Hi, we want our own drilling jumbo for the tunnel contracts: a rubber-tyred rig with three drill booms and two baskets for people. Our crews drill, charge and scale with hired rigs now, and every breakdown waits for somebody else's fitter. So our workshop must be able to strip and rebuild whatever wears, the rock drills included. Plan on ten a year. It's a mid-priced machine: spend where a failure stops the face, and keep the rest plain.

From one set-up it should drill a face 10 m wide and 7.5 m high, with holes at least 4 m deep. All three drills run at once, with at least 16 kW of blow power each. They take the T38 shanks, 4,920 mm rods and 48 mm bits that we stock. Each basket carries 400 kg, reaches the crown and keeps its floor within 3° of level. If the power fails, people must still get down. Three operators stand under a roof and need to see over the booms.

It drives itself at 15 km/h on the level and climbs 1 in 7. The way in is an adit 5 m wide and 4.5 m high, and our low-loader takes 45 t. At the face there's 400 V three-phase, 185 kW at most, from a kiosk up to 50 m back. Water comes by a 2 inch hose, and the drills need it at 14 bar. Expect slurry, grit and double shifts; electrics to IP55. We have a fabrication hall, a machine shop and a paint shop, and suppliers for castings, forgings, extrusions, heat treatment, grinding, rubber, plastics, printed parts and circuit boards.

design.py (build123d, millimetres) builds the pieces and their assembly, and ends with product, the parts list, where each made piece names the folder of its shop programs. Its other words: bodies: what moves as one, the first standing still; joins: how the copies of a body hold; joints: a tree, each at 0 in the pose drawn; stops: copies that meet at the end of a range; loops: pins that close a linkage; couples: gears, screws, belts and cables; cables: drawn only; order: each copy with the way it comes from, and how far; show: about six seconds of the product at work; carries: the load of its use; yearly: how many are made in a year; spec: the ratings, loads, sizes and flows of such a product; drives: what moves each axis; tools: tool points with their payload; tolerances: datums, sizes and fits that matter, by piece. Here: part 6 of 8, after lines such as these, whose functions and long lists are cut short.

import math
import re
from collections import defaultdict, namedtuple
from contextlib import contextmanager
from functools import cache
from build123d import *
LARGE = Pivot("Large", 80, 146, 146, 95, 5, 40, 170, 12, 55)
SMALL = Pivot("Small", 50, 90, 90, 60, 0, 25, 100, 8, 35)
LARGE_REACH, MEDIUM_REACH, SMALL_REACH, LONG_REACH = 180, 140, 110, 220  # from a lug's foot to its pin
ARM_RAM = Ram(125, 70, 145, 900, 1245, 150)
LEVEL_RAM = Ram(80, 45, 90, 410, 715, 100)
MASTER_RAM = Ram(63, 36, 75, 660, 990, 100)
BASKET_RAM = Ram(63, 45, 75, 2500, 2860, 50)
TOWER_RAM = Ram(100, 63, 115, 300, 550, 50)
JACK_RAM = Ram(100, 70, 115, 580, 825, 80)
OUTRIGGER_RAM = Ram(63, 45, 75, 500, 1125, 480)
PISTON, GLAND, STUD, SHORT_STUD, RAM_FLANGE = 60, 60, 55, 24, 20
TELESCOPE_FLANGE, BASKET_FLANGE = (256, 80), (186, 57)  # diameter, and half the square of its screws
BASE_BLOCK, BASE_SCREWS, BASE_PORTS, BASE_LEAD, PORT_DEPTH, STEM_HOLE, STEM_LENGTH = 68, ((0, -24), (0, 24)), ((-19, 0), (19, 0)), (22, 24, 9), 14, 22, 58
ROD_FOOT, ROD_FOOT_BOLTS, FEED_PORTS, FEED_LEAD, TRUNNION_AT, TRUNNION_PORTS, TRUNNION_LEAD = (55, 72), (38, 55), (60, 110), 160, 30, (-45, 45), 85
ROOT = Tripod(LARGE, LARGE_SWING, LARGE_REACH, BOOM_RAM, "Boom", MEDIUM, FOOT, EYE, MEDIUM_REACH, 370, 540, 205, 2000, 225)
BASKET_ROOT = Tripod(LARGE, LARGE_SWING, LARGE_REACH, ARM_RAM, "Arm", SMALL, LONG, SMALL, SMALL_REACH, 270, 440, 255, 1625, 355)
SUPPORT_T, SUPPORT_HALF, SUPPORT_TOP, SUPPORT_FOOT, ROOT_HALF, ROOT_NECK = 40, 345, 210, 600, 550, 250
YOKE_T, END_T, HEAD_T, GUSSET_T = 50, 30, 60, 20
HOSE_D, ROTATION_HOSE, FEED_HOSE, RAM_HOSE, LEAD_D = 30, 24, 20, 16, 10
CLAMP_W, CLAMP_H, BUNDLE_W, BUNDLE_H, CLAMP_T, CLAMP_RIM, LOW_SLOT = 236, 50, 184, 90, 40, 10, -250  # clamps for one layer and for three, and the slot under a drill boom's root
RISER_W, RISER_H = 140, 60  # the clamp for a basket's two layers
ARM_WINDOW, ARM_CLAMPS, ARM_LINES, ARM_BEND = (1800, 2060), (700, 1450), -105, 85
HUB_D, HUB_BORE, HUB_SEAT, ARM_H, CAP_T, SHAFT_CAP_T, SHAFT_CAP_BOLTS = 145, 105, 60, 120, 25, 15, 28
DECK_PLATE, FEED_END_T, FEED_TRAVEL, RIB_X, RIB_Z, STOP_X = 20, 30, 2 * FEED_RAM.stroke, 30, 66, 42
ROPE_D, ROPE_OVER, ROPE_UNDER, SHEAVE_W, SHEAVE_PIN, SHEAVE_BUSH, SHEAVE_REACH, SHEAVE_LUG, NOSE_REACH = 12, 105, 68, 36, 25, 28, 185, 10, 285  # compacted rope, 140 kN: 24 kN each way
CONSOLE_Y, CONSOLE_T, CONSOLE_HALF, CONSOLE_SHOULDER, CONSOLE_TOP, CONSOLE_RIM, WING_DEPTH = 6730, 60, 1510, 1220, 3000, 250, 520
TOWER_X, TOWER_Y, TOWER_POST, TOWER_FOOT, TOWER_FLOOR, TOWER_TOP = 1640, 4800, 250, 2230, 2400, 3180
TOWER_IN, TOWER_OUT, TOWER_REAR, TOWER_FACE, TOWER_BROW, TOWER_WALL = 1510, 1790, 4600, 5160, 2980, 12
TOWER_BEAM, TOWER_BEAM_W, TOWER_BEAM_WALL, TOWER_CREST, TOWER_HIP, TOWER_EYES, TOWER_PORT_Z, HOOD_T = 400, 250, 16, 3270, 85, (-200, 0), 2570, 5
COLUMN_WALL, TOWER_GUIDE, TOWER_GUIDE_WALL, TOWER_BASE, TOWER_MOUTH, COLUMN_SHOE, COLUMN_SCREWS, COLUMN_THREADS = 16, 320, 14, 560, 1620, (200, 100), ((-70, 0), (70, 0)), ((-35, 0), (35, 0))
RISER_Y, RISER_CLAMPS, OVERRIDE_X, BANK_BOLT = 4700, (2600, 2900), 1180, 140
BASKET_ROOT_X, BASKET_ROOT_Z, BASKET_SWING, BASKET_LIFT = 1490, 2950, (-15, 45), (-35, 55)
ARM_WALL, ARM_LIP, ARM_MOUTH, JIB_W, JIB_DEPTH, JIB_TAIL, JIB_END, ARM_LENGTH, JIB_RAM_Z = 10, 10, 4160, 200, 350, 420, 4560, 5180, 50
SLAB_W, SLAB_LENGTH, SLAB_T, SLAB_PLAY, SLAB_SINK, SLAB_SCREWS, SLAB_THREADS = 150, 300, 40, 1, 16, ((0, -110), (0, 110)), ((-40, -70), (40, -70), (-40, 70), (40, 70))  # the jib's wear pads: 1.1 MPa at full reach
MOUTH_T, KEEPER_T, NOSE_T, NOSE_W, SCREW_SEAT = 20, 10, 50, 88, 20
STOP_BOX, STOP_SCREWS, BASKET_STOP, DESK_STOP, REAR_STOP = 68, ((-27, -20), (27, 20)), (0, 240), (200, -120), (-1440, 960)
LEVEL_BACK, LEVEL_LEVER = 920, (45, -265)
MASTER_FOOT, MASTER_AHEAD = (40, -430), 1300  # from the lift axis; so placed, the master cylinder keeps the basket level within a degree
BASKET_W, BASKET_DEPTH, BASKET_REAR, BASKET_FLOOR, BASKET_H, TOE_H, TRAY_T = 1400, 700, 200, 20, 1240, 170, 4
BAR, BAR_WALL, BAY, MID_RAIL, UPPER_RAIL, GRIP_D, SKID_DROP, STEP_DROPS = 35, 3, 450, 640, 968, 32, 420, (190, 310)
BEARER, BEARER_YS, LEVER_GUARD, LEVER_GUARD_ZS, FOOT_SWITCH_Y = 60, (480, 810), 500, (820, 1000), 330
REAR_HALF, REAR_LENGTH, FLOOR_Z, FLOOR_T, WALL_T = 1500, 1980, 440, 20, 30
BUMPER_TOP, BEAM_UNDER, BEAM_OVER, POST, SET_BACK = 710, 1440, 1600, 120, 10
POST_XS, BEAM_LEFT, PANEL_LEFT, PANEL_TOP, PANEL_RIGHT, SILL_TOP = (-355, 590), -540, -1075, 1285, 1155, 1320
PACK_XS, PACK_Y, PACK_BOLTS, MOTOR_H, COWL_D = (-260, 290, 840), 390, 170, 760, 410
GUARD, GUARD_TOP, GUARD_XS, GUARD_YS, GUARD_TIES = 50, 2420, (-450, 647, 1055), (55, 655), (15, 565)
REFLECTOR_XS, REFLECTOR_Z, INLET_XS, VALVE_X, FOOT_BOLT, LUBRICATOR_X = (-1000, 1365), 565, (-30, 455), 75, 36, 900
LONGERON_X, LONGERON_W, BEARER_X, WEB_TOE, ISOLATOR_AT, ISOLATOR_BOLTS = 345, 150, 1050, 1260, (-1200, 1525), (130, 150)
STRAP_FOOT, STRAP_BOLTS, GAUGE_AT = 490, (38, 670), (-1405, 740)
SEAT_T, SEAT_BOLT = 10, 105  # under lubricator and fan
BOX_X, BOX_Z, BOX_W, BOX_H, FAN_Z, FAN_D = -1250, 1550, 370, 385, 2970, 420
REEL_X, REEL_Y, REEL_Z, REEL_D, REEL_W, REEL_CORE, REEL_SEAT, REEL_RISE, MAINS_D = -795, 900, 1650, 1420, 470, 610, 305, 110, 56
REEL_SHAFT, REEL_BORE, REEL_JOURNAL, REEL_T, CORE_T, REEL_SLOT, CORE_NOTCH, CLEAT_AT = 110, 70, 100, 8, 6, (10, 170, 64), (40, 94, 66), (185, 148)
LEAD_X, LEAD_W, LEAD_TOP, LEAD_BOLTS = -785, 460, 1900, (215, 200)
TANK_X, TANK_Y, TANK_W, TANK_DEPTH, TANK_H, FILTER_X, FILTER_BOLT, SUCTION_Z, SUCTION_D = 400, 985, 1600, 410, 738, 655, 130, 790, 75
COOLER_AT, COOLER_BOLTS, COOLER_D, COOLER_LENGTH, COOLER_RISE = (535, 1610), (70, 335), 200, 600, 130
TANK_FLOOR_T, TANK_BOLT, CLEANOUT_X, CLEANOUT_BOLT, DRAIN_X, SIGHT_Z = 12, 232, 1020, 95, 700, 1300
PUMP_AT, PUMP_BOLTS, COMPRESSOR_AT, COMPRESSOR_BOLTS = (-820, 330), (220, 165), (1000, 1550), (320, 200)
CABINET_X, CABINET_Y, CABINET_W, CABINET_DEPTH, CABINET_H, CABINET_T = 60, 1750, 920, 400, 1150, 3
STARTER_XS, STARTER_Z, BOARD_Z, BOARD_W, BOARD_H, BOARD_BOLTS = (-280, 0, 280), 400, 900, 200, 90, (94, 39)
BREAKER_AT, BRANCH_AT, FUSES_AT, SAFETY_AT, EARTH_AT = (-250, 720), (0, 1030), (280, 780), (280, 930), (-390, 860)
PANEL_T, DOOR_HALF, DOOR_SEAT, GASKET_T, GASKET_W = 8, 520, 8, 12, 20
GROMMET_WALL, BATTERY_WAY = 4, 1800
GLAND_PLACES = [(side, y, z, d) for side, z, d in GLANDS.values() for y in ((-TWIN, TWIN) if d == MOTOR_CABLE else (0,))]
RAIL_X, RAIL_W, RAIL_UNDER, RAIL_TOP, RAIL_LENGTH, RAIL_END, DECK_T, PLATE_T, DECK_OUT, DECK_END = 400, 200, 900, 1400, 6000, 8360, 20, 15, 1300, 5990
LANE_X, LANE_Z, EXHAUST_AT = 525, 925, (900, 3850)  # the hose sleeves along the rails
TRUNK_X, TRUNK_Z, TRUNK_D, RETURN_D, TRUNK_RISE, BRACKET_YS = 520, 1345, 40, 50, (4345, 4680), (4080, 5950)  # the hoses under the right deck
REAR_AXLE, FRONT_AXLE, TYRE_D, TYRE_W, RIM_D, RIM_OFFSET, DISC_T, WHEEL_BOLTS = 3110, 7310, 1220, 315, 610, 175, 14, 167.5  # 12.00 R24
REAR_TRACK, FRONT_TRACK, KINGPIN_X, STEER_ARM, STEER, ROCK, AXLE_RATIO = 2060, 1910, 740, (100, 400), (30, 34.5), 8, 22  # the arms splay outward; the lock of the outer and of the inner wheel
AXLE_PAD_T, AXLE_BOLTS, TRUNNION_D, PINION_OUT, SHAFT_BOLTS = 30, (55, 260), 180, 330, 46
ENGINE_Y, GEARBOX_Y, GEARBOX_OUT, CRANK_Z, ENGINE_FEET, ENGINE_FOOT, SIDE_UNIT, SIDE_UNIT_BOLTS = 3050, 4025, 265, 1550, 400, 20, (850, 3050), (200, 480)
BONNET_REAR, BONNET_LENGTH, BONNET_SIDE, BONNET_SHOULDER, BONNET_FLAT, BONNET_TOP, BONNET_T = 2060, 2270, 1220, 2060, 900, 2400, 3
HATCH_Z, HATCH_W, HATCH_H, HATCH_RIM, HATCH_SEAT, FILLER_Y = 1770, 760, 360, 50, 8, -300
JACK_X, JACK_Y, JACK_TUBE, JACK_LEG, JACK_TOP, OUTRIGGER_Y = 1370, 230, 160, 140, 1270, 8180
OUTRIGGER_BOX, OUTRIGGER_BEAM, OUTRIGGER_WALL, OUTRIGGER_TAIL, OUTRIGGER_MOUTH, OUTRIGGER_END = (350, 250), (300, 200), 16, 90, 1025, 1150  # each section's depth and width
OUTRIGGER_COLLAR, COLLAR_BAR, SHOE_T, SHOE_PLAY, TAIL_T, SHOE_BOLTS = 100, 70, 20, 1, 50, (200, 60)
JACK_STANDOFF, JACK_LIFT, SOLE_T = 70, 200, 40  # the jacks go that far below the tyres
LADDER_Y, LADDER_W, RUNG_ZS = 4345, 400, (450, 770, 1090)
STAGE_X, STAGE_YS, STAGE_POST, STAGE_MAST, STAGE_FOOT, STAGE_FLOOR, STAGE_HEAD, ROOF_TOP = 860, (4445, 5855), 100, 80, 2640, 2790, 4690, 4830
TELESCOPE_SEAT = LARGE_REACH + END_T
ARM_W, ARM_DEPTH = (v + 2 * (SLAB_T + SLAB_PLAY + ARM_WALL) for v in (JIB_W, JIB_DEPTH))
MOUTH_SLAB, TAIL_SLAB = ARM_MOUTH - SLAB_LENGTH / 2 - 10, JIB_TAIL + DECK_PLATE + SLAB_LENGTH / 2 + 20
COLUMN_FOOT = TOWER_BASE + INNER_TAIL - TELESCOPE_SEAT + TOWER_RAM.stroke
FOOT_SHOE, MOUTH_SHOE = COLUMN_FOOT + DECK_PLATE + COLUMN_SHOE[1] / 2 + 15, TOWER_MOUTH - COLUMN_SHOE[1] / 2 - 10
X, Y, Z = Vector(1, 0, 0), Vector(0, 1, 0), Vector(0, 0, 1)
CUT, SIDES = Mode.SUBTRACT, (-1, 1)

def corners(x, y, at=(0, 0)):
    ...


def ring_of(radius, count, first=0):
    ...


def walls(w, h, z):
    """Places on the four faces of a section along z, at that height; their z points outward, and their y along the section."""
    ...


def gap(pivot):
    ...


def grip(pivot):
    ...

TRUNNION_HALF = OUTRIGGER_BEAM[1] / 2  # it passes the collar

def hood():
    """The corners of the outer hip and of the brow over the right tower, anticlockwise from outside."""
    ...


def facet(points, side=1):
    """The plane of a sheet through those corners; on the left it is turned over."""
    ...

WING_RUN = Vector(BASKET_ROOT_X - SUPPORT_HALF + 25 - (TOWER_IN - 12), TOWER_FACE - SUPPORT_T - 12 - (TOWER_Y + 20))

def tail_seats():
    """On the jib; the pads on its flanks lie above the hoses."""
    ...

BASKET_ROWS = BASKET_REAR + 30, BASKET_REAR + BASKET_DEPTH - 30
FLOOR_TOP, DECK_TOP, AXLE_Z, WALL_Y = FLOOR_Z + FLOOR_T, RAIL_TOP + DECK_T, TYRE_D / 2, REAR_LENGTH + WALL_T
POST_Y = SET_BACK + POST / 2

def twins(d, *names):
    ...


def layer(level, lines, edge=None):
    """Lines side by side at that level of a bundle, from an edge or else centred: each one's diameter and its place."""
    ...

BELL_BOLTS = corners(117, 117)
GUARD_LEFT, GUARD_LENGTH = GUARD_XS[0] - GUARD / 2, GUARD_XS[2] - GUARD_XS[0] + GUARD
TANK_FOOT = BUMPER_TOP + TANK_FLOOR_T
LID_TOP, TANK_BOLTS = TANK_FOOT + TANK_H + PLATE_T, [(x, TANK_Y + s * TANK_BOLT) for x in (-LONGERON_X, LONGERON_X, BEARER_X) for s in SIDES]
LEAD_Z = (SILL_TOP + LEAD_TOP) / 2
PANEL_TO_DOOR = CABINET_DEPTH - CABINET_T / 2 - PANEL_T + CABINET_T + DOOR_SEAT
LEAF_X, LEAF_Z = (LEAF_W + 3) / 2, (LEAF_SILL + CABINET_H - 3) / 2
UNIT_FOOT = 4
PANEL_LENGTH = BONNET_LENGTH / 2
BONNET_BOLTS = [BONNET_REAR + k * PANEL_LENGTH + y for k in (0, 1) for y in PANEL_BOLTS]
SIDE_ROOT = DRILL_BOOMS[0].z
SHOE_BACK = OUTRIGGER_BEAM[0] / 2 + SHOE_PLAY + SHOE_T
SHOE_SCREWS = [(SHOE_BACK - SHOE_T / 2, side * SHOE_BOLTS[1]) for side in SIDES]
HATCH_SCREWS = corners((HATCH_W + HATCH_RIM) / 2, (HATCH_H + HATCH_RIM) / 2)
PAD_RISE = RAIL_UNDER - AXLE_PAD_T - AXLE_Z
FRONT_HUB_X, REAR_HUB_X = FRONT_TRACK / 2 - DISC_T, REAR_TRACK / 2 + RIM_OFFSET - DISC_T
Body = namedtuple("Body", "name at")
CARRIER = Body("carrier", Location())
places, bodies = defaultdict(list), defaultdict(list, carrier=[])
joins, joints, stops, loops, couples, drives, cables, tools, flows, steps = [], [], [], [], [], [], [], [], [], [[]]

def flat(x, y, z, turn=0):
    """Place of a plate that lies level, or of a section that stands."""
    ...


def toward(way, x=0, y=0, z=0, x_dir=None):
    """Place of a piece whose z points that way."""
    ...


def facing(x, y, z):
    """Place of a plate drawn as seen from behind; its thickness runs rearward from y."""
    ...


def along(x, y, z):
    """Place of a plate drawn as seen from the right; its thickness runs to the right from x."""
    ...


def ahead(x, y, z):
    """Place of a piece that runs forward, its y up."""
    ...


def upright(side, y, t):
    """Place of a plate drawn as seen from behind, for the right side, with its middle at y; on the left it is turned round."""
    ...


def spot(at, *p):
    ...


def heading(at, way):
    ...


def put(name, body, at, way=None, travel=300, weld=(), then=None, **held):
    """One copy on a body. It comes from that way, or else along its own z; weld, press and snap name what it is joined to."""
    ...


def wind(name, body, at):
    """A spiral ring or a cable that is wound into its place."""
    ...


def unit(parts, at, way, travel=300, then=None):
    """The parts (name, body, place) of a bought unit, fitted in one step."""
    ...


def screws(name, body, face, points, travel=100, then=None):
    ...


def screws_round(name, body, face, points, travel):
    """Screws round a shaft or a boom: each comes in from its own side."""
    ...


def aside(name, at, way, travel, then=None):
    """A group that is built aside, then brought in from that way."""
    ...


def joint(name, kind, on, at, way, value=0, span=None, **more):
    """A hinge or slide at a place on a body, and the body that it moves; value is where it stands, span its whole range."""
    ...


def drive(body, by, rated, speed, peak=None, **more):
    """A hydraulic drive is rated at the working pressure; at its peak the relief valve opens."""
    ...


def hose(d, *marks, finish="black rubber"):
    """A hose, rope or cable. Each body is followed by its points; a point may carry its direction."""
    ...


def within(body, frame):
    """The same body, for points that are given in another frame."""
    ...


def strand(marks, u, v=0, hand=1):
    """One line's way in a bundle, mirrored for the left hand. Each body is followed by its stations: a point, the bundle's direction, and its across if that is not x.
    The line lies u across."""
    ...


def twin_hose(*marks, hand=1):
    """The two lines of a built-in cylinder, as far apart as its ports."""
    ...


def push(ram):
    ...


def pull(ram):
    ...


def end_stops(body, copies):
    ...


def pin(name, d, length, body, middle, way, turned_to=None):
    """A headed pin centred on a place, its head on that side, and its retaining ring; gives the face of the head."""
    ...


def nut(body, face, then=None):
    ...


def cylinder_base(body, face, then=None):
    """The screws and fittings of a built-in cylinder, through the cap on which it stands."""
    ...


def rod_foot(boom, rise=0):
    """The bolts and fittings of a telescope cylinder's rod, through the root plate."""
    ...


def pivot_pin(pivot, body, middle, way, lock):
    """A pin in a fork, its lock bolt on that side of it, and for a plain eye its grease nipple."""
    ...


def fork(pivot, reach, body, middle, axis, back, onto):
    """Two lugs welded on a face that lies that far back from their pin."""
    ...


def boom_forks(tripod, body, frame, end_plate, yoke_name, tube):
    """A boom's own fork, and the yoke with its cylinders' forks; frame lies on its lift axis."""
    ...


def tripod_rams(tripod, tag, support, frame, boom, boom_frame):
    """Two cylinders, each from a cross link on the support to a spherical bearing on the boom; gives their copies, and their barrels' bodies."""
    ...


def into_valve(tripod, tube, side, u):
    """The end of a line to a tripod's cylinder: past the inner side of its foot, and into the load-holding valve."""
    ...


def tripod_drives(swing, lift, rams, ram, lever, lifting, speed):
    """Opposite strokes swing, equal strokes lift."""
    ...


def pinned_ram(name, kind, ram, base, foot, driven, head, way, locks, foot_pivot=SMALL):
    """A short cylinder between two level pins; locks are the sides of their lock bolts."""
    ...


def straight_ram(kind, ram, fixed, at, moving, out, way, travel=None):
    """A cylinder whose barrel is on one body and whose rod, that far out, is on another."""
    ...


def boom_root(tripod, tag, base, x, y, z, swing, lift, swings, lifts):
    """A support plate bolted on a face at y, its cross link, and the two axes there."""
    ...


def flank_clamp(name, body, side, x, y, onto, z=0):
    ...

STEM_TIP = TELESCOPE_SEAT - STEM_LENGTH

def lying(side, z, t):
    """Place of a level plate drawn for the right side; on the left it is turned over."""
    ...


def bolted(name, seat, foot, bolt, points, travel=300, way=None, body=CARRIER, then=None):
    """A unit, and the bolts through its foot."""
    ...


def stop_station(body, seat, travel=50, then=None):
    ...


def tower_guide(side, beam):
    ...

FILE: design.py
def tower(tag, side):
    """A column with its housing, which a cylinder within lifts; gives its body, in the carrier's coordinates."""
    foot, face, middle = TOWER_FLOOR + END_T, TOWER_FACE - SUPPORT_T, side * (TOWER_IN + TOWER_OUT) / 2
    guide = within(CARRIER, Pos(side * TOWER_X, TOWER_Y, 0))
    c = Body(joint(f"{tag} column", "slide", guide, Pos(0, 0, RAIL_TOP), Z, 0, (-TOWER_RAM.stroke, 0)).name, Location())
    column = within(c, guide.at)
    with aside(f"{tag} tower", c.at, Z, 1100):
        post = put("Tower post", column, flat(0, 0, COLUMN_FOOT + DECK_PLATE))
        put("Column foot", column, flat(0, 0, COLUMN_FOOT), -Z, weld=post)
        floor = put("Tower floor", c, lying(side, TOWER_FLOOR, END_T), Z, weld=[post, put("Tower collar", column, flat(0, 0, TOWER_FOOT))])
        sides = [put("Tower side", c, along(side * x - TOWER_WALL / 2, 0, 0), Z, weld=floor) for x in (TOWER_IN + TOWER_WALL / 2, TOWER_OUT - TOWER_WALL / 2)]
        cover = put("Tower cover", c, ahead(middle, TOWER_REAR + 1.5, 0), -Y, weld=sides)
        for z in RISER_CLAMPS:
            put("Riser clamp", c, flat(side * (TOWER_IN - RISER_W / 2), RISER_Y, z, 180), -Y, 100, weld=sides[0])
        run = Vector(side * WING_RUN.X, WING_RUN.Y).normalized()
        wing = put("Tower wing", c, toward(run.cross(Z), side * (TOWER_IN - 12), TOWER_Y + 20, foot, run) * Pos(0, 0, -TOWER_WALL / 2), Z, weld=floor)
        roof = put("Tower floor", c, lying(side, TOWER_BROW, END_T), Z, weld=[*sides, wing])
        front = put("Tower face", c, Pos(side * BASKET_ROOT_X, 0, BASKET_ROOT_Z) * upright(side, face + SUPPORT_T / 2, SUPPORT_T), Y, weld=[floor, roof, *sides])
        put("Tower hip", c, Pos(2 * middle, 0, 0) * facet(hood()["Tower hip"], -side).location, Z, weld=[roof, front])
        for name, points in hood().items():
            put(name, c, facet(points, side).location, Z, weld=[roof, front])
        for seat in walls(TOWER_POST, TOWER_POST, FOOT_SHOE):
            bolted("Column shoe", seat.location, SHOE_T - SLAB_SINK + 2, "Screw M12x20", COLUMN_SCREWS, 50, body=column)
        ram = straight_ram("Tower", TOWER_RAM, column, Pos(0, 0, TOWER_BASE + TOWER_RAM.closed + TOWER_RAM.stroke) * Rot(-90, 0, 0), guide, TOWER_RAM.stroke, Y, 500)
        screws("Screw M12x35", column, toward(-Z, 0, 0, COLUMN_FOOT - RAM_FLANGE), corners(BASKET_FLANGE[1], BASKET_FLANGE[1]), 50)
    for seat in walls(TOWER_GUIDE, TOWER_GUIDE, MOUTH_SHOE):
        put("Column shoe", guide, seat.offset(-TOWER_GUIDE_WALL - SHOE_T).location, Z, 150)
        screws("Bolt M12x30", guide, seat.location, COLUMN_THREADS, 40)
    screws("Bolt M16x55", guide, toward(-Z, 0, 0, TOWER_BASE - END_T), corners(*ROD_FOOT_BOLTS), 60)
    screws("Port stem", guide, toward(-Z, 0, 0, TOWER_BASE), BASE_PORTS, 60)
    end_stops(c, ram)
    drive(c, ram, push(TOWER_RAM), 50)
    twin_hose(CARRIER, (TOWER_X, TOWER_Y, TOWER_BASE - STEM_LENGTH, -Z), (TOWER_X, TOWER_Y + 70, TOWER_BASE - STEM_LENGTH - 55, Y), (TOWER_X - 260, TOWER_Y + 250, 660, Z - X * 1.5),
              (OVERRIDE_X - 70, TOWER_Y + TOWER_BEAM_W / 2 + 75, RAIL_TOP - TOWER_BEAM / 2 - 55, Z - Y), hand=side)  # worked from the ground, by the override bank's selector
    hose(FEED_HOSE, c, (middle, TOWER_REAR + 40, TOWER_PORT_Z, -Y), (middle - side * 60, TOWER_REAR - 110, TOWER_FLOOR, -Z), CARRIER, (side * (TOWER_IN + 50), TOWER_REAR - 70, TOWER_MOUTH, -Z),
         (side * DECK_OUT, TOWER_REAR + 20, 1080, -X * side - Z * 0.5), (side * (LANE_X + 10), TOWER_REAR + 20, LANE_Z, -X * side))  # the arm's encoders
    return c


def basket(tag, cage, side):
    floor, top = BASKET_FLOOR + TRAY_T, BASKET_FLOOR + BASKET_H - BAR
    tray = put("Basket tray", cage, along(-BASKET_W / 2, 0, 0))
    bearers = [put("Basket bearer", cage, along(-BASKET_W / 2, y, BASKET_FLOOR - BEARER / 2), -Z, weld=tray) for y in BEARER_YS]
    for x in (gap(SMALL) / 2, -grip(SMALL) / 2):  # like every fork, the pair is welded with a spacer and a mandrel in it
        put("Basket cheek", cage, along(x, 0, 0), X * math.copysign(1, x), BASKET_W / 2, weld=[tray, *bearers])
    posts = [[put("Basket post", cage, flat(BAY * (k - 1.5), y, floor), weld=tray) for k in range(4)] for y in BASKET_ROWS]
    rails, skids = [], []
    for row, y in zip(posts, BASKET_ROWS):
        for k in range(3):
            put("Basket knee rail", cage, along(BAY * (k - 1.5) + BAR / 2, y, MID_RAIL), Z, weld=row[k:k + 2])
        rails.append(put("Basket top rail", cage, along(-BASKET_W / 2 - 20, y, top + BAR / 2), Z, weld=row))
    for s, k in ((-1, 0), (1, 3)):
        x = s * 1.5 * BAY
        put("Basket side rail", cage, ahead(x, BASKET_ROWS[0] + BAR / 2, MID_RAIL), X * s, weld=[row[k] for row in posts])
        put("Basket side rail", cage, ahead(x, BASKET_ROWS[0] + BAR / 2, top + BAR / 2), Z, weld=rails)
        put("Basket side rail", cage, ahead(x, BASKET_ROWS[0] + BAR / 2, UPPER_RAIL), X * s, weld=[row[k] for row in posts])
        put("Toe board", cage, along(s * (BASKET_W + TRAY_T) / 2 - TRAY_T / 2, BASKET_REAR, BASKET_FLOOR), X * s, weld=tray)
        skids.append(put("Basket skid", cage, along(x, 0, BASKET_FLOOR), -Z, weld=tray))
        put("Skid brace", cage, toward(Y * s, x - s * BAR / 2, BASKET_ROWS[0] - s * 5, BASKET_FLOOR, -X * s), -Z, weld=[tray, skids[-1]])
    panel = ahead(0, BASKET_ROWS[0] - PLATE_T / 2, 800)
    put("Control plate", cage, panel, -Y, weld=posts[0][1:3])
    for z in LEVER_GUARD_ZS:
        put("Lever guard", cage, flat(0, 0, z), Y, 50, weld=posts[0][1:3], then=heading(cage.at, Z * 500))
    put("Guard seat", cage, flat(0, FOOT_SWITCH_Y, floor), weld=tray)
    if side > 0:
        put("Tool board", cage, ahead(BAY, BASKET_ROWS[0], MID_RAIL + 50), -Y, weld=posts[0][2:])
    else:
        put("Basket knee rail", cage, along(-BAY - (BAY - BAR) / 2, BASKET_ROWS[0], MID_RAIL + 130), -Y, weld=posts[0][:2])
    put("Basket knee rail", cage, along(side * BAY - (BAY - BAR) / 2, BASKET_ROWS[0], UPPER_RAIL), -Y, weld=posts[0][1 + side:3 + side])
    if side < 0:
        for drop in STEP_DROPS:
            put("Basket side rail", cage, ahead(-1.5 * BAY, BASKET_ROWS[0] + BAR / 2, BASKET_FLOOR - drop), -X, weld=skids[0])
        stand = ahead(-1.5 * BAY - BAR / 2, BASKET_ROWS[1], BASKET_FLOOR + TOE_H + 20)
        put("Basket lamp stand", cage, stand, -X, 50, weld=posts[1][0])
        put("Spot lamp", cage, stand * Pos(100, 650, 0) * Rot(180, 0, 0), travel=40)
        hose(6, cage, (-STOP_BOX / 2, BASKET_ROWS[0] + 35, 1055, -X), (-560, BASKET_ROWS[0] + 40, 1030, -X), (-640, BASKET_ROWS[0] + 130, 1000, Y), (-640, BASKET_ROWS[1] - 200, 910, Y),
             (-690, BASKET_ROWS[1] - 60, 880, Y - X), (-758, BASKET_ROWS[1] - 20, 860, -X))
    bolted("Basket valve bank", panel * Pos(0, 110, PLATE_T), 15, "Bolt M12x30", [(-BANK_BOLT, 0), (BANK_BOLT, 0)], 100, body=cage)
    stop_station(cage, panel * Pos(*BASKET_STOP, PLATE_T))
    bolted("Foot switch", flat(0, FOOT_SWITCH_Y, floor + SEAT_T), 8, "Bolt M8x16", [(-SEAT_BOLT, 0), (SEAT_BOLT, 0)], 200, body=cage, then=(heading(cage.at, Y * 300), Z * 1300))
    hose(LEAD_D, cage, (-78, FOOT_SWITCH_Y - 45, 110, -X), (-195, BASKET_ROWS[0] + 25, 260, Z), (-195, BASKET_ROWS[0] + 25, 680, Z), (-95, BASKET_ROWS[0] + 50, 840, Z))  # to the enabling valve


def basket_boom(p):
    tag, swings, s = p.name, sorted(-p.side * v for v in BASKET_SWING), p.side
    mast = tower(tag, s)
    root, link, arm = boom_root(BASKET_ROOT, tag, mast, s * BASKET_ROOT_X, TOWER_FACE, BASKET_ROOT_Z, -s * p.swing, p.lift, swings, BASKET_LIFT)
    jib = joint(f"{tag} telescope", "slide", arm, Pos(), Y, p.out, (0, BASKET_RAM.stroke))
    nose, front = Pos(0, ARM_LENGTH, 0), TOWER_Y + TOWER_BEAM_W / 2
    bolted("Override valve bank", ahead(s * OVERRIDE_X, front, RAIL_TOP - TOWER_BEAM / 2), 15, "Bolt M12x30", [(-BANK_BOLT, 0), (BANK_BOLT, 0)], 100)
    cage = joint(f"{tag} level", "hinge", jib, nose, X, -p.lift, (-BASKET_LIFT[1], -BASKET_LIFT[0]))
    level_foot, master_head = nose * Pos(0, -LEVEL_BACK, -JIB_DEPTH / 2 - SMALL_REACH), Pos(0, MASTER_AHEAD, -ARM_DEPTH / 2 - SMALL_REACH)
    with aside(f"{tag} arm", arm.at, Y, 250):
        floor = put("Arm flange", arm, flat(0, 0, -ARM_DEPTH / 2, 90))
        webs = [put(name, arm, along((side * (ARM_W - ARM_WALL) - ARM_WALL) / 2, 0, 0), Z, weld=floor) for name, side in (("Arm inner web", -s), ("Arm outer web", s))]
        box = [floor, *webs, put("Arm flange", arm, flat(0, 0, ARM_DEPTH / 2 - ARM_WALL, 90), weld=webs)]
        bar = boom_forks(BASKET_ROOT, arm, Pos(), put("Arm root plate", arm, facing(0, TELESCOPE_SEAT, 0), weld=box), "Arm yoke", floor)
        for side in SIDES:
            put("Outer gusset", arm, toward(-X, (side * (ARM_W - GUSSET_T) + GUSSET_T) / 2, BASKET_ROOT.ahead + SMALL_REACH + YOKE_T, -ARM_DEPTH / 2, Y), -Z, weld=[floor, bar])
        put("Arm mouth", arm, ahead(0, ARM_MOUTH, 0), weld=box)
        fork(SMALL, SMALL_REACH, arm, master_head, X, Z, floor)
        for y in ARM_CLAMPS:
            flank_clamp("Riser clamp", arm, -s, (ARM_W + RISER_H) / 2, y, webs[0], -ARM_LINES)
    pivot_pin(LARGE, arm, Pos(), X * s, Y)
    _, master = pinned_ram(f"{tag} master cylinder", "Master", MASTER_RAM, link, Pos(0, LARGE.offset, 0) * Pos(0, *MASTER_FOOT), arm, master_head, X * s, (-Y, Z))
    rams, lifters = tripod_rams(BASKET_ROOT, f"{tag} cylinder", mast, root, arm, Pos())
    tripod_drives(link, arm, rams, ARM_RAM, 0.14, 2 * push(ARM_RAM) * 0.35, 5)
    with aside(f"{tag} jib", arm.at, Y, ARM_MOUTH):
        tail = ahead(0, JIB_TAIL + DECK_PLATE, 0)
        tube = put("Basket jib", jib, tail)
        put("Jib tail plate", jib, facing(0, JIB_TAIL + DECK_PLATE, 0), weld=tube)
        blade = put("Jib nose", jib, nose * along(-NOSE_T / 2, 0, 0), Y, weld=put("Jib end plate", jib, ahead(0, JIB_END, 0), weld=tube))
        hub = put("Nose hub", jib, nose * along(-NOSE_W / 2, 0, 0), weld=blade)
        fork(SMALL, SMALL_REACH, jib, level_foot, X, Z, tube)
        put("Small bush", jib, nose * along(-NOSE_W / 2, 0, 0), travel=100, press=hub)
        for seat in tail_seats():
            bolted("Jib pad", tail * seat.location, SLAB_T - SLAB_SINK, "Screw M12x35", SLAB_SCREWS, 50, body=jib)
        for seat in walls(JIB_W + 2 * SLAB_PLAY, JIB_DEPTH + 2 * SLAB_PLAY, MOUTH_SLAB):  # these ride in on the jib
            put("Jib pad", arm, ahead(0, 0, 0) * seat.location, travel=50)
        ram = straight_ram("Basket", BASKET_RAM, jib, Pos(0, TELESCOPE_SEAT + BASKET_RAM.closed, JIB_RAM_Z) * Rot(0, 0, 180), arm, p.out, Y, 2900)
        screws("Screw M12x35", jib, facing(0, JIB_TAIL - RAM_FLANGE, JIB_RAM_Z), corners(BASKET_FLANGE[1], BASKET_FLANGE[1]), 50)
    for seat in walls(ARM_W, ARM_DEPTH, MOUTH_SLAB):
        screws("Screw M12x35", arm, ahead(0, 0, 0) * seat.location, SLAB_THREADS, 50)
    rod_foot(arm, JIB_RAM_Z)
    end_stops(jib, ram)
    drive(jib, ram, push(BASKET_RAM), 200)
    with aside(tag, cage.at, Y, 300):
        basket(tag, cage, p.side)
    pivot_pin(SMALL, cage, Pos(), X, Y)
    _, leveller = pinned_ram(f"{tag} level cylinder", "Level", LEVEL_RAM, jib, level_foot, cage, Pos(0, *LEVEL_LEVER), X, (Z, Z))
    couples.append({"follows": cage.name, "drive": arm.name, "ratio": -1, "cable": True})  # through the twin hose from the master cylinder; the fourth lever trims it
    tools.append({"on": f"Basket tray-{len(places['Basket tray'])}", "at": spot(cage.at, 0, BASKET_REAR + BASKET_DEPTH / 2, BASKET_FLOOR + TRAY_T), "payload_kg": 400})
    basket_hoses(p, mast, root, lifters, master, arm, jib, leveller, cage)


# A basket's lines: its supply and lead, and the three pairs that run back from its levers to the override bank. The levelling pair joins them along the arm
BASKET_LINES = {**layer(8, {"pressure": FEED_HOSE, "return": FEED_HOSE, **twins(RAM_HOSE, "level"), "lead": LEAD_D}), **layer(-10, twins(RAM_HOSE, "telescope", "far", "near"))}


def basket_hoses(p, mast, root, lifters, master, arm, jib, leveller, cage):
    """From the rail up the tower, with slack for its lift, and over its top; then through arm and jib, and in a loop to the basket."""
    s, panel, front, rise = p.side, BASKET_ROWS[0] + PLATE_T / 2, TOWER_Y + TOWER_BEAM_W / 2, TOWER_IN - RISER_W / 2
    up_tower = [CARRIER, (LANE_X + 10, TOWER_Y - 130, LANE_Z, X, Y), (rise - 330, TOWER_Y - 170, 800, X, Y + Z), (rise - 70, TOWER_Y - 235, 1060, Z, -X), (rise - 70, TOWER_Y - 235, RAIL_TOP, Z, -X),
                mast, (rise - 15, RISER_Y, TOWER_FOOT, Z, -X), *[(rise, RISER_Y, z + dz, Z, -X) for z, dz in zip(RISER_CLAMPS, (-CLAMP_T, CLAMP_T))], (rise - 10, RISER_Y + 30, TOWER_TOP - 80, Z + Y * 0.4, -X),
                (BASKET_ROOT_X + 40, TOWER_FACE - 60, TOWER_CREST + 30, Y + X * 0.3, -X)]
    flank, beside, z = -(ARM_W + RISER_H) / 2, -(JIB_W + SLAB_T + SLAB_PLAY) / 2, ARM_LINES
    turn, roll = ARM_WINDOW[1] + 40, TELESCOPE_SEAT + ARM_BEND + 35 + p.out / 2  # the bend rolls half as far as the jib runs
    onto_arm = [arm, (-150, 260, ARM_DEPTH / 2 + 110, Y - X * 0.5 - Z * 0.3, -X - Z), *[(flank, y, -z, Y, -Z) for y in (ARM_CLAMPS[0] - CLAMP_T, ARM_CLAMPS[1] + CLAMP_T)]]
    through = [arm, (flank - 2 * ARM_BEND, turn, z, Y, -Z), (flank - ARM_BEND, turn + ARM_BEND, z, X, -Z), (flank, turn, z, -Y + X * 0.15, -Z), (beside, ARM_WINDOW[0], z, -Y, -Z),
               jib, (beside, roll - p.out, z, -Y, -Z), (beside + ARM_BEND, roll - p.out - ARM_BEND, z, X, -Z), (beside + 2 * ARM_BEND + 5, roll - p.out, z, Y, -Z), (60, JIB_TAIL, z, Y, -Z), (60, JIB_END + 40, z, Y, -Z)]
    to_basket = [cage, (130, -330, 130 - p.sag, Y * 0.3 - Z, -X), (140, -190, -p.sag, Y, -X), (150, -50, 170 - p.sag, Y * 0.2 + Z, -X), (140, 70, 330, Y * 0.2 + Z, -X),
                 (0, panel - 82, 570, Z + Y * 0.2, -X), (0, panel + 50, 840, Z + Y * 0.2, -X)]
    for name, (d, u, v) in BASKET_LINES.items():
        if name.startswith("level"):  # what the master cylinder takes, the level cylinder gives; the fourth lever trims it
            j = (name == "level 1") * RAM_HOSE - RAM_HOSE / 2
            hose(d, master, (-s * MASTER_RAM.tube / 2, 700, j, Y - X * s), *strand([arm, (flank - 20, 1100, -ARM_DEPTH / 2 - 25, Y - X * 0.3 + Z * 0.2, -Z), *through], u, v, s),
                 leveller, (s * LEVEL_RAM.tube / 2, 520, j, -X * s * 0.5 + Y - Z))
            hose(d, leveller, (s * LEVEL_RAM.tube / 2, 560, j, X * s + Y * 0.4), *strand([cage, (170, -60, -100, Y * 0.2 + Z, -X), *to_basket[4:]], u, v, s))
        else:
            hose(d, *strand([*up_tower, *onto_arm, *through, *to_basket], u, v, s))
    hose(LEAD_D, cage, (s * 115, panel + 25, 950, X * s), (s * 160, panel + 20, 995, Z), (s * STOP_BOX / 2, panel + 14, 800 + BASKET_STOP[1], -X * s))
    twin_hose(arm, (flank - 30, ARM_CLAMPS[0] - CLAMP_T, -z, -Y), (-195, 400, ARM_DEPTH / 2 + 50, Z * 0.4 - Y + X * 0.6), (0, TELESCOPE_SEAT - 20, ARM_DEPTH / 2 + 60, -Y),
              (0, STEM_TIP - 60, JIB_RAM_Z + 80, -Z), (0, STEM_TIP, JIB_RAM_Z, Y), hand=s)
    for side, tube in zip(SIDES, lifters):  # from the override bank to the arm's cylinders
        for u in (-RAM_HOSE / 2, RAM_HOSE / 2):
            way = [CARRIER, (s * (OVERRIDE_X + 90), front + 45, RAIL_TOP - 130, Z + X * s), (s * 1400, front + 90, RAIL_TOP + 150, Z), mast, (s * 1440, TOWER_FACE - 30, 2250, Y)]
            hose(RAM_HOSE, *strand(way, u + side * RAM_HOSE), within(mast, root), (side * (BASKET_ROOT.aside - 140) + u, -30, -BASKET_ROOT.below - 185), *into_valve(BASKET_ROOT, tube, side, u))
    hose(HOSE_D, CARRIER, (s * (LANE_X + 10), front + 100, LANE_Z, X * s), (s * 880, front + 70, 1020), (s * (OVERRIDE_X - 115), front + 50, RAIL_TOP - 240, X * s))  # to the override bank


def jack_tube(body, x, y, way, onto):
    put("Tube cap", body, flat(x, y, JACK_TOP), weld=put("Jack tube", body, flat(x, y, FLOOR_TOP), way, weld=onto))


def jack(name, body, x, y, end):
    out = JACK_RAM.stroke - JACK_LIFT
    leg = joint(name, "slide", body, Pos(x, y, out), -Z, out, (0, JACK_RAM.stroke))
    ram = straight_ram("Jack", JACK_RAM, body, Pos(x, y, JACK_TOP) * Rot(-90, 0, 0), leg, out, Y, 900)
    cylinder_base(body, flat(x, y, JACK_TOP))
    with aside(name, leg.at, -Z, 900):
        foot = put("Jack foot", leg, flat(0, 0, SOLE_T), -Z, weld=put("Jack leg", leg, flat(0, 0, SOLE_T + CAP_T)))
        put("Jack sole", leg, Pos(), -Z, weld=foot)
    nut(leg, toward(-Z, 0, 0, SOLE_T))
    end_stops(leg, ram)
    inward = -math.copysign(1, spot(body.at, x, y, 0)[0])
    twin_hose(body, (x, y, JACK_TOP + STEM_LENGTH, Z), (x, y + 90, JACK_TOP + STEM_LENGTH + 90, Y), (x + inward * 30, y + 230, JACK_TOP - 90, -Z + X * inward * 0.3), CARRIER, end)
    drive(leg, ram, push(JACK_RAM), 50)


PANEL = facing(CABINET_X, CABINET_Y + (CABINET_DEPTH - CABINET_T) / 2 - PANEL_T, DECK_TOP)  # the face of the mounting panel


def rear_frame():
    c = CARRIER
    floor = put("Rear floor", c, flat(0, 0, FLOOR_Z))
    wall = put("Rear wall", c, ahead(0, REAR_LENGTH, 0), weld=floor)
    bumper = put("Bumper", c, along(-REAR_HALF, POST_Y, (FLOOR_TOP + BUMPER_TOP) / 2), Z, weld=floor)
    webs = []
    for side in SIDES:
        filler = put("Jack filler", c, ahead(side * JACK_X, SET_BACK + POST, 0), Z, weld=[bumper, floor])
        jack_tube(c, side * JACK_X, JACK_Y, Z, [floor, filler])
        girder = put("Rear longeron", c, ahead(side * LONGERON_X, SET_BACK + POST, (FLOOR_TOP + BUMPER_TOP) / 2), Z, weld=[floor, bumper, wall])
        put("Rear side", c, along(side * (REAR_HALF - PLATE_T / 2) - PLATE_T / 2, 0, 0), X * side, weld=[floor, wall, bumper])
        webs.append(put("Rear web", c, along(side * RAIL_X - FLOOR_T / 2, 0, 0), Z, weld=[girder, wall]))
    put("Tank bearer", c, ahead(BEARER_X, TANK_Y - TANK_BOLT - 30, (FLOOR_TOP + BUMPER_TOP) / 2), Z, weld=floor)
    posts = [put("Rear post", c, flat(x, POST_Y, BUMPER_TOP), weld=bumper) for x in POST_XS]
    corner = put("Corner post", c, flat(REAR_HALF - 25, POST_Y, BUMPER_TOP), weld=bumper)
    put("Right panel", c, facing(0, POST_Y + 30, 0), Z, weld=[bumper, corner])
    short = put("Sill post", c, flat(PANEL_LEFT - POST / 2, POST_Y, BUMPER_TOP), weld=bumper)
    sill = put("Reel sill", c, along(PANEL_LEFT, POST_Y, SILL_TOP - 75), Z, weld=[short, posts[0]])
    beam = put("Rear beam", c, along(BEAM_LEFT, POST_Y, (BEAM_UNDER + BEAM_OVER) / 2), Z, weld=[*posts, corner])
    put("Sill filler", c, facing(0, 40, 0), weld=[sill, beam])
    put("Left panel", c, facing(0, SET_BACK, 0), weld=[bumper, short])
    put("Box bracket", c, facing(0, 2 * SET_BACK + POST, 0), Z, 700, weld=short)
    put("Fairlead frame", c, facing(LEAD_X, 40, LEAD_Z), weld=sill)
    for x, post in zip(POST_XS, posts):
        put("Post strap", c, facing(x, SET_BACK, STRAP_FOOT), weld=[bumper, post])
        screws("Bolt M12x30", c, facing(x, 0, STRAP_BOLTS[1]), [(s * STRAP_BOLTS[0], 0) for s in SIDES], 30)
    legs = [put("Deck post", c, flat(x, 450, FLOOR_TOP), weld=floor) for x in (BEAM_LEFT + POST / 2, PANEL_RIGHT - POST / 2 + 20)]
    for side in SIDES:
        x = REEL_X + side * REEL_SEAT
        put("Reel post cap", c, flat(x, REEL_Y, REEL_Z - REEL_RISE - DECK_PLATE), weld=put("Reel post", c, flat(x, REEL_Y, FLOOR_TOP), weld=floor))
    deck = put("Motor deck", c, flat(0, 0, BEAM_OVER - FLOOR_T), weld=[beam, *legs])
    rails = []
    for y, base in zip(GUARD_YS, (beam, deck)):
        stands = [put("Guard post", c, flat(x, y, BEAM_OVER), weld=base) for x in GUARD_XS]
        rails.append(put("Guard rail", c, along(GUARD_LEFT, y, GUARD_TOP - GUARD / 2), Z, weld=stands))
    ties = [put("Guard tie", c, ahead(x, GUARD_YS[0] + GUARD / 2, GUARD_TOP - GUARD / 2), Z, weld=rails) for x in GUARD_TIES]
    put("Guard seat", c, flat(GUARD_TIES[0], sum(GUARD_YS) / 2, GUARD_TOP, 90), weld=ties[0])
    put("Guard seat", c, flat(LUBRICATOR_X, GUARD_YS[1], GUARD_TOP), weld=rails[1])
    shelf = put("Cabinet shelf", c, flat(0, 0, RAIL_TOP), weld=[*webs, wall])
    case = put("Cabinet", c, flat(CABINET_X, CABINET_Y, DECK_TOP), weld=shelf)
    panel = put("Mounting panel", c, PANEL * Pos(0, 0, -PANEL_T), Z, 1100, weld=case)
    for side in SIDES:
        put("Earth stud", c, PANEL * Pos(-side * EARTH_AT[0], EARTH_AT[1]), travel=30, weld=panel)
    frame = put("Door frame", c, PANEL * Pos(0, 0, PANEL_TO_DOOR - DOOR_SEAT - CABINET_T), Z, 1200, weld=[case, shelf])
    put("Door seat", c, PANEL * Pos(0, 0, PANEL_TO_DOOR - DOOR_SEAT), Z, 1200, weld=frame)
    put("Cabinet roof", c, flat(CABINET_X, CABINET_Y, DECK_TOP + CABINET_H), weld=[case, frame])
    return wall


CONSOLE_RIBS = {"Console foot wing": SIDE_ROOT - ROOT.below - SUPPORT_T / 2, "Console wing": SIDE_ROOT - SUPPORT_T / 2}
OUTRIGGER_Z = RAIL_UNDER - OUTRIGGER_BOX[0] / 2


def outward(side, x):
    """Place of an outrigger's section or plate that starts at x."""
    return toward(X * side, side * x, 0, OUTRIGGER_Z, Z * side)


def chassis(wall):
    c, middle, outer = CARRIER, (RAIL_UNDER + RAIL_TOP) / 2, RAIL_X + RAIL_W / 2
    rails = [put("Chassis rail", c, ahead(side * RAIL_X, WALL_Y, middle), weld=wall) for side in SIDES]
    noses = [put("Rail nose", c, ahead(side * RAIL_X, WALL_Y + RAIL_LENGTH, middle), weld=rail) for side, rail in zip(SIDES, rails)]
    for y in (TOWER_Y, CONSOLE_Y - 250, OUTRIGGER_Y - 100):
        put("Cross member", c, along(RAIL_W / 2 - RAIL_X, y, middle), Z, 500, weld=rails)
    put("Front plate", c, ahead(0, RAIL_END, 0), weld=noses)
    console = put("Console plate", c, facing(0, CONSOLE_Y, 0), Z, weld=rails)
    decks, ends, webs = [], [], []
    for side, rail, nose in zip(SIDES, rails, noses):
        webs.append(put("Console web", c, along(side * RAIL_X - CONSOLE_T / 2, 0, 0), Z, weld=[rail, console]))
        for name, z in CONSOLE_RIBS.items():
            put(name, c, Pos(side * (RAIL_X + CONSOLE_T / 2), CONSOLE_Y - CONSOLE_T, 0) * lying(side, z, SUPPORT_T), X * side, weld=[webs[-1], console])
        for y in (REAR_AXLE, FRONT_AXLE):
            put("Axle pad", c, flat(side * RAIL_X, y, RAIL_UNDER - AXLE_PAD_T), -Z, weld=rail)
        beam = put("Tower beam", c, toward(X * side, side * outer, TOWER_Y, RAIL_TOP - TOWER_BEAM / 2), weld=rail)
        brackets = [put("Deck bracket", c, upright(side, y, PLATE_T), X * side, weld=rail) for y in BRACKET_YS]
        decks.append(put("Side deck", c, lying(side, RAIL_TOP, DECK_T), Z, weld=[rail, beam, *brackets]))
        for y in STAGE_YS:
            put("Platform mast", c, flat(side * STAGE_X, y, DECK_TOP + CAP_T), weld=put("Tube cap", c, flat(side * STAGE_X, y, DECK_TOP), weld=decks[-1]))
        tower_guide(side, beam)
        front = within(c, Pos(0, OUTRIGGER_Y, 0))
        with aside(f"outrigger box {side}", c.at, -Z, 300):
            box = put("Outrigger box", front, outward(side, CAP_T))
            put("Outrigger belt", front, outward(side, OUTRIGGER_TAIL + OUTRIGGER_RAM.stroke), travel=500, weld=box)
            put("Outrigger collar", front, outward(side, OUTRIGGER_MOUTH), weld=box)
            ends.append(put("Outrigger plate", front, outward(side, 0), -X * side, weld=box))
        joins.append([box, nose, "weld"])
    joins.append([*ends, "weld"])
    for z in CONSOLE_RIBS.values():
        put("Console tie", c, flat(0, CONSOLE_Y - CONSOLE_T, z), -Y, 700, weld=[*webs, console])
    for y in (BONNET_REAR + 15, BONNET_REAR + BONNET_LENGTH - 10):
        put("Bulkhead", c, facing(0, y, 0), Z, weld=decks)
        put("Grommet 32", c, facing(-SIDE_UNIT[0], y - BONNET_T / 2, BATTERY_WAY), travel=20)
    strings = [put("Ladder string", c, facing(0, LADDER_Y + s * (LADDER_W + PLATE_T) / 2 + PLATE_T / 2, 0), -Z, weld=decks[1]) for s in SIDES]
    for z in RUNG_ZS:
        put("Ladder rung", c, ahead(DECK_OUT - 60, LADDER_Y - LADDER_W / 2, z), X, weld=strings)

def outrigger(name, side):
    seat, face, z = Pos(0, OUTRIGGER_Y, 0), OUTRIGGER_END + CAP_T, OUTRIGGER_Z
    beam, box = joint(f"{name} outrigger", "slide", CARRIER, seat, X * side, 0, (0, OUTRIGGER_RAM.stroke)), within(CARRIER, seat)
    x, base, mouth = side * (face + JACK_STANDOFF + JACK_TUBE / 2), CAP_T + TRUNNION_AT, outward(side, OUTRIGGER_MOUTH + OUTRIGGER_COLLAR)
    ram = straight_ram("Outrigger", OUTRIGGER_RAM, box, toward(Z * side, side * CAP_T, 0, z, -Y), beam, 0, Y, 1200)
    pin("Drum pin", SHEAVE_PIN, OUTRIGGER_BOX[1], box, Pos(side * base, 0, z), Y)
    screws("Port stem", box, facing(side * base, -TRUNNION_HALF, z), [(0, v) for v in TRUNNION_PORTS], 50, Z * -400)
    with aside(beam.name, beam.at, X * side, 1200):
        tube = put("Outrigger beam", beam, outward(side, OUTRIGGER_TAIL + TAIL_T))
        put("Outrigger tail", beam, outward(side, OUTRIGGER_TAIL), -X * side, weld=tube)
        end = put("Outrigger end", beam, outward(side, OUTRIGGER_END), weld=tube)
        webs = [put("Jack web", beam, Pos(side * face, 0, z) * upright(side, s * 58, GUSSET_T), X * side, weld=end) for s in SIDES]
        jack_tube(beam, x, 0, X * side, webs)
        for up in SIDES:
            turned_to = Rot(0, 0, 90 - 90 * up * side)
            with aside(f"{name} outrigger shoe {up}", box.at, Z * up, 100):
                put("Outrigger shoe", box, outward(side, OUTRIGGER_MOUTH + 1) * turned_to * Pos(SHOE_BACK - SHOE_T / 2, 0, 0))
                bolted("Shoe keeper", mouth * turned_to, KEEPER_T, "Screw M6x25", SHOE_SCREWS, 50, body=box)
    screws("Bolt M12x30", box, mouth * Pos(0, 0, KEEPER_T), corners(*SHOE_BOLTS), 40)
    nut(beam, toward(X * side, side * face, 0, z), Z * 600)
    end_stops(beam, ram)
    drive(beam, ram, pull(OUTRIGGER_RAM), 100)
    for v in TRUNNION_PORTS:
        hose(RAM_HOSE, box, (side * base, -TRUNNION_HALF - STEM_LENGTH, z + v, -Y), (side * 330, -370, z + 20 + v / 4), (side * LANE_X, -470, LANE_Z, Z - Y * 0.5))
    jack(f"{name} front jack", beam, x, 0, (side * LANE_X, OUTRIGGER_Y + 160, LANE_Z, -Y * 0.5 - X * side, Z * side))


def wheels(hub, side, twin):
    """One wheel, or two back to back, on a hub whose origin is its flange."""
    face = toward(X * side)
    seats = [face * Pos(0, 0, DISC_T - RIM_OFFSET), face * Pos(0, 0, DISC_T + RIM_OFFSET) * Rot(180, 0, 0)][:1 + twin]
    for seat in seats:
        unit([("Wheel rim", hub, seat), ("Tyre", hub, seat)], hub.at, X * side, 550)
    screws("Bolt M20x55", hub, face * Pos(0, 0, DISC_T * len(seats)), ring_of(WHEEL_BOLTS, 10), 80)


def running_gear():
    c, under = CARRIER, toward(-Z, 0, 0, RAIL_UNDER - 2 * AXLE_PAD_T)
    pad_bolts = lambda y: [q for s in SIDES for q in corners(*AXLE_BOLTS, (s * RAIL_X, -y))]
    front, rear = Pos(0, FRONT_AXLE, AXLE_Z), Pos(0, REAR_AXLE, AXLE_Z)
    hubs = [joint(f"{name} front wheel", "hinge", c, front * Pos(s * FRONT_HUB_X, 0, 0), X) for name, s in zip(("left", "right"), SIDES)]
    line = joint("tramming", "hinge", c, Pos(0, 0, AXLE_Z), Y)
    _, pinion, *turning = unit([("Front axle", c, front), ("Front pinion", line, Pos(0, FRONT_AXLE, 0))] + [("Front hub", hub, toward(X * s)) for hub, s in zip(hubs, SIDES)], c.at, -Z, 500)
    screws("Bolt M20x55", c, under, pad_bolts(FRONT_AXLE), 80)
    for hub, copy, side in zip(hubs, turning, SIDES):
        couples.append({"follows": hub.name, "drive": line.name, "ratio": 1 / AXLE_RATIO, "between": [copy, pinion], "unit": True})
        wheels(hub, side, True)
    axle = joint("axle rocking", "hinge", c, rear, Y, 0, (-ROCK, ROCK), holds_by="load")
    knuckles = [joint(name, "hinge", axle, Pos(s * KINGPIN_X, 0, 0), Z, 0, span) for name, s, span in zip(("steering", "right knuckle"), SIDES, ((-STEER[1], STEER[0]), (-STEER[1], STEER[1] + 1)))]
    hubs = [joint(f"{name} rear wheel", "hinge", k, Pos(s * (REAR_HUB_X - KINGPIN_X), 0, 0), X) for name, k, s in zip(("left", "right"), knuckles, SIDES)]
    # The rear hubs are driven too, through joints within the axle, and the front ones have a differential
    tie = joint("tie rod", "hinge", knuckles[0], Pos(-STEER_ARM[0], -STEER_ARM[1], 0), Z, 0, (-45, 45))
    loops.append({"between": [tie.name, knuckles[1].name], "at": spot(knuckles[1].at, STEER_ARM[0], -STEER_ARM[1], 0), "axis": [0, 0, 1]})
    with aside("rear axle", c.at, -Z, 500):
        housing, *parts = unit([("Rear axle", axle, Pos()), *[("Steering knuckle", k, Rot(0, 90 - 90 * s, 0)) for k, s in zip(knuckles, SIDES)],
                                *[("Rear hub", hub, toward(X * s)) for hub, s in zip(hubs, SIDES)], ("Tie rod", tie, Pos(KINGPIN_X + STEER_ARM[0], 0, 0)),
                                ("Rear pinion", line, Pos(0, REAR_AXLE, 0))], c.at, -Z)
        for side in SIDES:
            y = side * AXLE_BOLTS[1]
            with aside(f"axle hanger {side}", c.at, Y * side, 60):
                put("Hanger foot", c, rear * flat(0, y, PAD_RISE - AXLE_PAD_T), weld=put("Axle hanger", c, rear * facing(0, y + SUPPORT_T / 2, 0)))
    screws("Bolt M20x55", c, under, pad_bolts(REAR_AXLE), 80)
    stops.extend({"joint": axle.name, "at": s * ROCK, "between": [housing, pad]} for s, pad in ((1, "Axle pad-1"), (-1, "Axle pad-3")))
    drive(knuckles[0], [housing, parts[0]], 10000, 15, brake=False)  # by the cylinder within the axle
    for hub, side in zip(hubs, SIDES):
        wheels(hub, side, False)

    pack = unit([("Transmission", c, Pos()), ("Transmission output", line, Pos(0, GEARBOX_Y, 0)), ("Diesel engine", c, Pos())], c.at, Z, 2000)
    screws("Bolt M16x45", c, flat(0, 0, DECK_TOP + ENGINE_FOOT), [(s * (RAIL_X + 140), y) for s in SIDES for y in (ENGINE_Y - ENGINE_FEET, ENGINE_Y + ENGINE_FEET, GEARBOX_Y)])
    drive(line, pack, 3800, 10300, 6000)  # the torque of first gear, the speed of fourth: 18 km/h
    for name, start, end in (("Rear", REAR_AXLE + PINION_OUT, GEARBOX_Y - GEARBOX_OUT), ("Front", GEARBOX_Y + GEARBOX_OUT, FRONT_AXLE - PINION_OUT)):
        put(f"{name} propeller shaft", line, ahead(0, start, 0), -Z)
        for face in (ahead(0, start + 14, 0), facing(0, end - 14, 0)):
            screws_round("Bolt M12x30", line, face, corners(SHAFT_BOLTS, SHAFT_BOLTS), 35)
    for name, side in (("Battery box", -1), ("Fuel tank", 1)):
        seat = flat(side * SIDE_UNIT[0], SIDE_UNIT[1], DECK_TOP)
        put(name, c, seat, travel=1000)
        screws("Bolt M12x30", c, seat * Pos(0, 0, 10), corners(*SIDE_UNIT_BOLTS))
    for side in SIDES:
        for k in (0, 1):
            hatch = toward(X * side, side * (BONNET_SIDE + BONNET_T / 2), BONNET_REAR + PANEL_LENGTH * (k + 0.5), HATCH_Z)
            with aside(f"bonnet {side} {k}", c.at, Z, 1000):
                put("Hatch seat", c, hatch, travel=30, weld=put("Bonnet panel", c, upright(side, BONNET_REAR + PANEL_LENGTH * (k + 0.5), PANEL_LENGTH)))
            bolted("Service hatch", hatch * Pos(0, 0, HATCH_SEAT), BONNET_T, "Wing screw", HATCH_SCREWS, 100)
        screws("Bolt M12x30", c, flat(0, 0, DECK_TOP + BONNET_T), [(side * (BONNET_SIDE + 45), y) for y in BONNET_BOLTS])


def power_plant():
    c, pair = CARRIER, lambda x, y=0: [(-x, -y), (x, y)]
    bolted("Water pump", flat(*PUMP_AT, FLOOR_TOP), 20, "Bolt M16x45", corners(*PUMP_BOLTS), 1500)
    bolted("Oil cooler", flat(*COOLER_AT, FLOOR_TOP), 20, "Bolt M16x45", corners(*COOLER_BOLTS), 300, then=(X * 400, Z * 1000))
    bolted("Compressor", flat(*COMPRESSOR_AT, FLOOR_TOP), 20, "Bolt M16x45", corners(*COMPRESSOR_BOLTS), 1000)
    bolted("Mains isolator", flat(*ISOLATOR_AT, FLOOR_TOP), 20, "Bolt M16x45", corners(*ISOLATOR_BOLTS), 1000)
    stub_y = TANK_Y - TANK_DEPTH / 2 - 70
    with aside("oil tank", c.at, Z, 1900):
        floor = put("Tank floor", c, flat(0, 0, BUMPER_TOP))
        walls = [put(name, c, flat(TANK_X, TANK_Y, TANK_FOOT, turn), weld=floor) for name, turn in (("Tank rear wall", 0), ("Tank front wall", 180))]
        joins.append([*walls, "weld"])
        stubs = [put("Suction stub", c, ahead(x, stub_y, SUCTION_Z), -Y, 130, weld=walls[0]) for x in PACK_XS]
        put("Tank lid", c, flat(TANK_X, TANK_Y, LID_TOP - PLATE_T), weld=walls)
        put("Plug M18", c, toward(-Z, DRAIN_X, TANK_Y, BUMPER_TOP), travel=20)
        put("Sight glass", c, along(TANK_X + TANK_W / 2 + 2.5, TANK_Y, SIGHT_Z), travel=20)
        bolted("Cleanout cover", flat(CLEANOUT_X, TANK_Y, LID_TOP), 12, "Bolt M12x30", corners(CLEANOUT_BOLT, CLEANOUT_BOLT), 50)
    screws("Bolt M12x30", c, flat(0, 0, TANK_FOOT), TANK_BOLTS, 40)
    for x, stub in zip(PACK_XS, stubs):
        put("Suction valve", c, facing(x, stub_y, SUCTION_Z), travel=100, then=X * 120 if x < 0 else None, clamp=stub)
        seat = flat(x, PACK_Y, BEAM_OVER)
        with aside(f"power pack {x}", c.at, Z, 1800):
            put("Pump motor", c, seat)
            put("Pump stack", c, seat, -Z, 150)
            screws("Screw M12x35", c, seat * toward(-Z, 0, 0, -20), BELL_BOLTS, 50)
        screws("Bolt M16x45", c, seat * Pos(0, 0, 20), corners(PACK_BOLTS, PACK_BOLTS), 900)
    bolted("Return filter", flat(FILTER_X, TANK_Y, LID_TOP), 15, "Bolt M12x30", pair(FILTER_BOLT), 1300)
    bolted("Lubricator", flat(LUBRICATOR_X, GUARD_YS[1], GUARD_TOP + SEAT_T), 8, "Bolt M8x16", pair(SEAT_BOLT))
    for name, x in (("Water inlet", INLET_XS[0]), ("Water inlet", INLET_XS[1]), ("Water valve", VALVE_X)):
        bolted(name, flat(x, POST_Y, BUMPER_TOP), 12, "Bolt M12x30", pair(FOOT_BOLT), 250, -Y)
    for x in REFLECTOR_XS:
        put("Reflector", c, facing(x, SET_BACK * (x > PANEL_LEFT), REFLECTOR_Z), travel=40)
    stop_station(c, facing(REAR_STOP[0], 0, REAR_STOP[1]))
    put("Water gauge", c, facing(GAUGE_AT[0], 0, GAUGE_AT[1]), travel=40)
    put("Junction box", c, facing(BOX_X, SET_BACK + POST, BOX_Z))
    screws("Bolt M12x30", c, ahead(BOX_X, 2 * SET_BACK + POST, BOX_Z), pair(120), 50)
    lead = ahead(LEAD_X, 40, LEAD_Z)
    unit([("Fairlead", c, lead), ("Fairlead roller", c, lead * toward(X, -126, -222, 45))], c.at, Z, 600)
    screws("Bolt M8x25", c, lead * Pos(0, 0, 8), corners(*LEAD_BOLTS), 150, Z * 1200)

    stand = flat(GUARD_TIES[0], sum(GUARD_YS) / 2, GUARD_TOP + SEAT_T)
    rotor = joint("fan", "hinge", c, stand * facing(0, -40, FAN_Z - GUARD_TOP - SEAT_T), Z)
    drive(rotor, unit([("Fan stand", c, stand), ("Fan rotor", rotor, Pos())], c.at, Z), 0.4, 7200, brake=False)
    screws("Bolt M8x16", c, stand * Pos(0, 0, 8), pair(0, SEAT_BOLT), 40)

    reel, first_turn = joint("cable reel", "hinge", c, Pos(REEL_X, REEL_Y, REEL_Z), X), -3.5 * MAINS_D
    with aside("reel", c.at, Z, 1500):
        shaft = put("Reel shaft", reel, toward(X))
        flange = put("Reel flange", reel, toward(X, -REEL_W / 2), -X, weld=shaft)
        put("Cable cleat", reel, toward(Z, first_turn, *CLEAT_AT, -Y), X, 100, weld=flange)
        core = put("Reel core", reel, toward(X, REEL_T - REEL_W / 2), travel=700, weld=flange)
        put("Reel flange", reel, toward(X, REEL_W / 2 - REEL_T), weld=[shaft, core])
        for name, side in (("Reel drive", -1), ("Slip ring", 1)):
            seat = toward(X * side, side * REEL_SEAT, 0, 0, Y * side)
            parts = unit([(f"{name} case", c, reel.at * seat), (f"{name} hub", reel, seat)], c.at, X * side, 120)
            joins.append([parts[1], shaft, "clamp"])
            if side < 0:
                drive(reel, parts, 1200, 70)
    screws("Bolt M16x45", c, flat(REEL_X, REEL_Y, REEL_Z - REEL_RISE + 20), corners(REEL_SEAT, 145))
    wind("Wound cable", reel, toward(X))
    hose(MAINS_D, reel, (first_turn, 0, (REEL_CORE + MAINS_D) / 2, Y), (first_turn, *CLEAT_AT, -Z), (-110, 165, 15, X * 0.8 - Y * 0.3 - Z * 0.5), (61, 49, 0, X - Y), (180, 0, 0, X), (REEL_SEAT + 69, 0, 0, X),
         finish="#6c777c rubber")  # its inner end: through the core, the cleat and the hollow shaft to the slip ring

    for side, y, z, d in GLAND_PLACES:
        put(f"Grommet {d}", c, toward(X * side, CABINET_X + side * CABINET_W / 2, CABINET_Y + y, DECK_TOP + z), travel=20)
    way_in = lambda x: (450, Z * 1200) if x else (170, (X * LEAF_X, -Y * 280, Z * 1200))  # what stands behind the mullion comes in by the right door
    units = [("Motor starter", (x, STARTER_Z), pair(0, 180)) for x in sorted(STARTER_XS, key=abs)]
    units += [(name, at, pair(85)) for name, at in (("Branch breakers", BRANCH_AT), ("Main breaker", BREAKER_AT), ("Fuse block", FUSES_AT), ("Safety relay", SAFETY_AT))]
    for name, at, points in units:
        travel, then = way_in(at[0])
        bolted(name, PANEL * Pos(*at, 0), UNIT_FOOT, "Screw M6x10", points, travel, then=then)
    travel, then = way_in(0)
    screws("Board spacer", c, PANEL * Pos(0, BOARD_Z, 0), corners(*BOARD_BOLTS), travel, then)
    bolted("Interlock board", PANEL * Pos(0, BOARD_Z, 12), 1.6, "Screw M3x6", corners(*BOARD_BOLTS), travel, then=then)
    for name, side in (("Cabinet door", -1), ("Fuse door", 1)):
        cabinet_door(name, side)
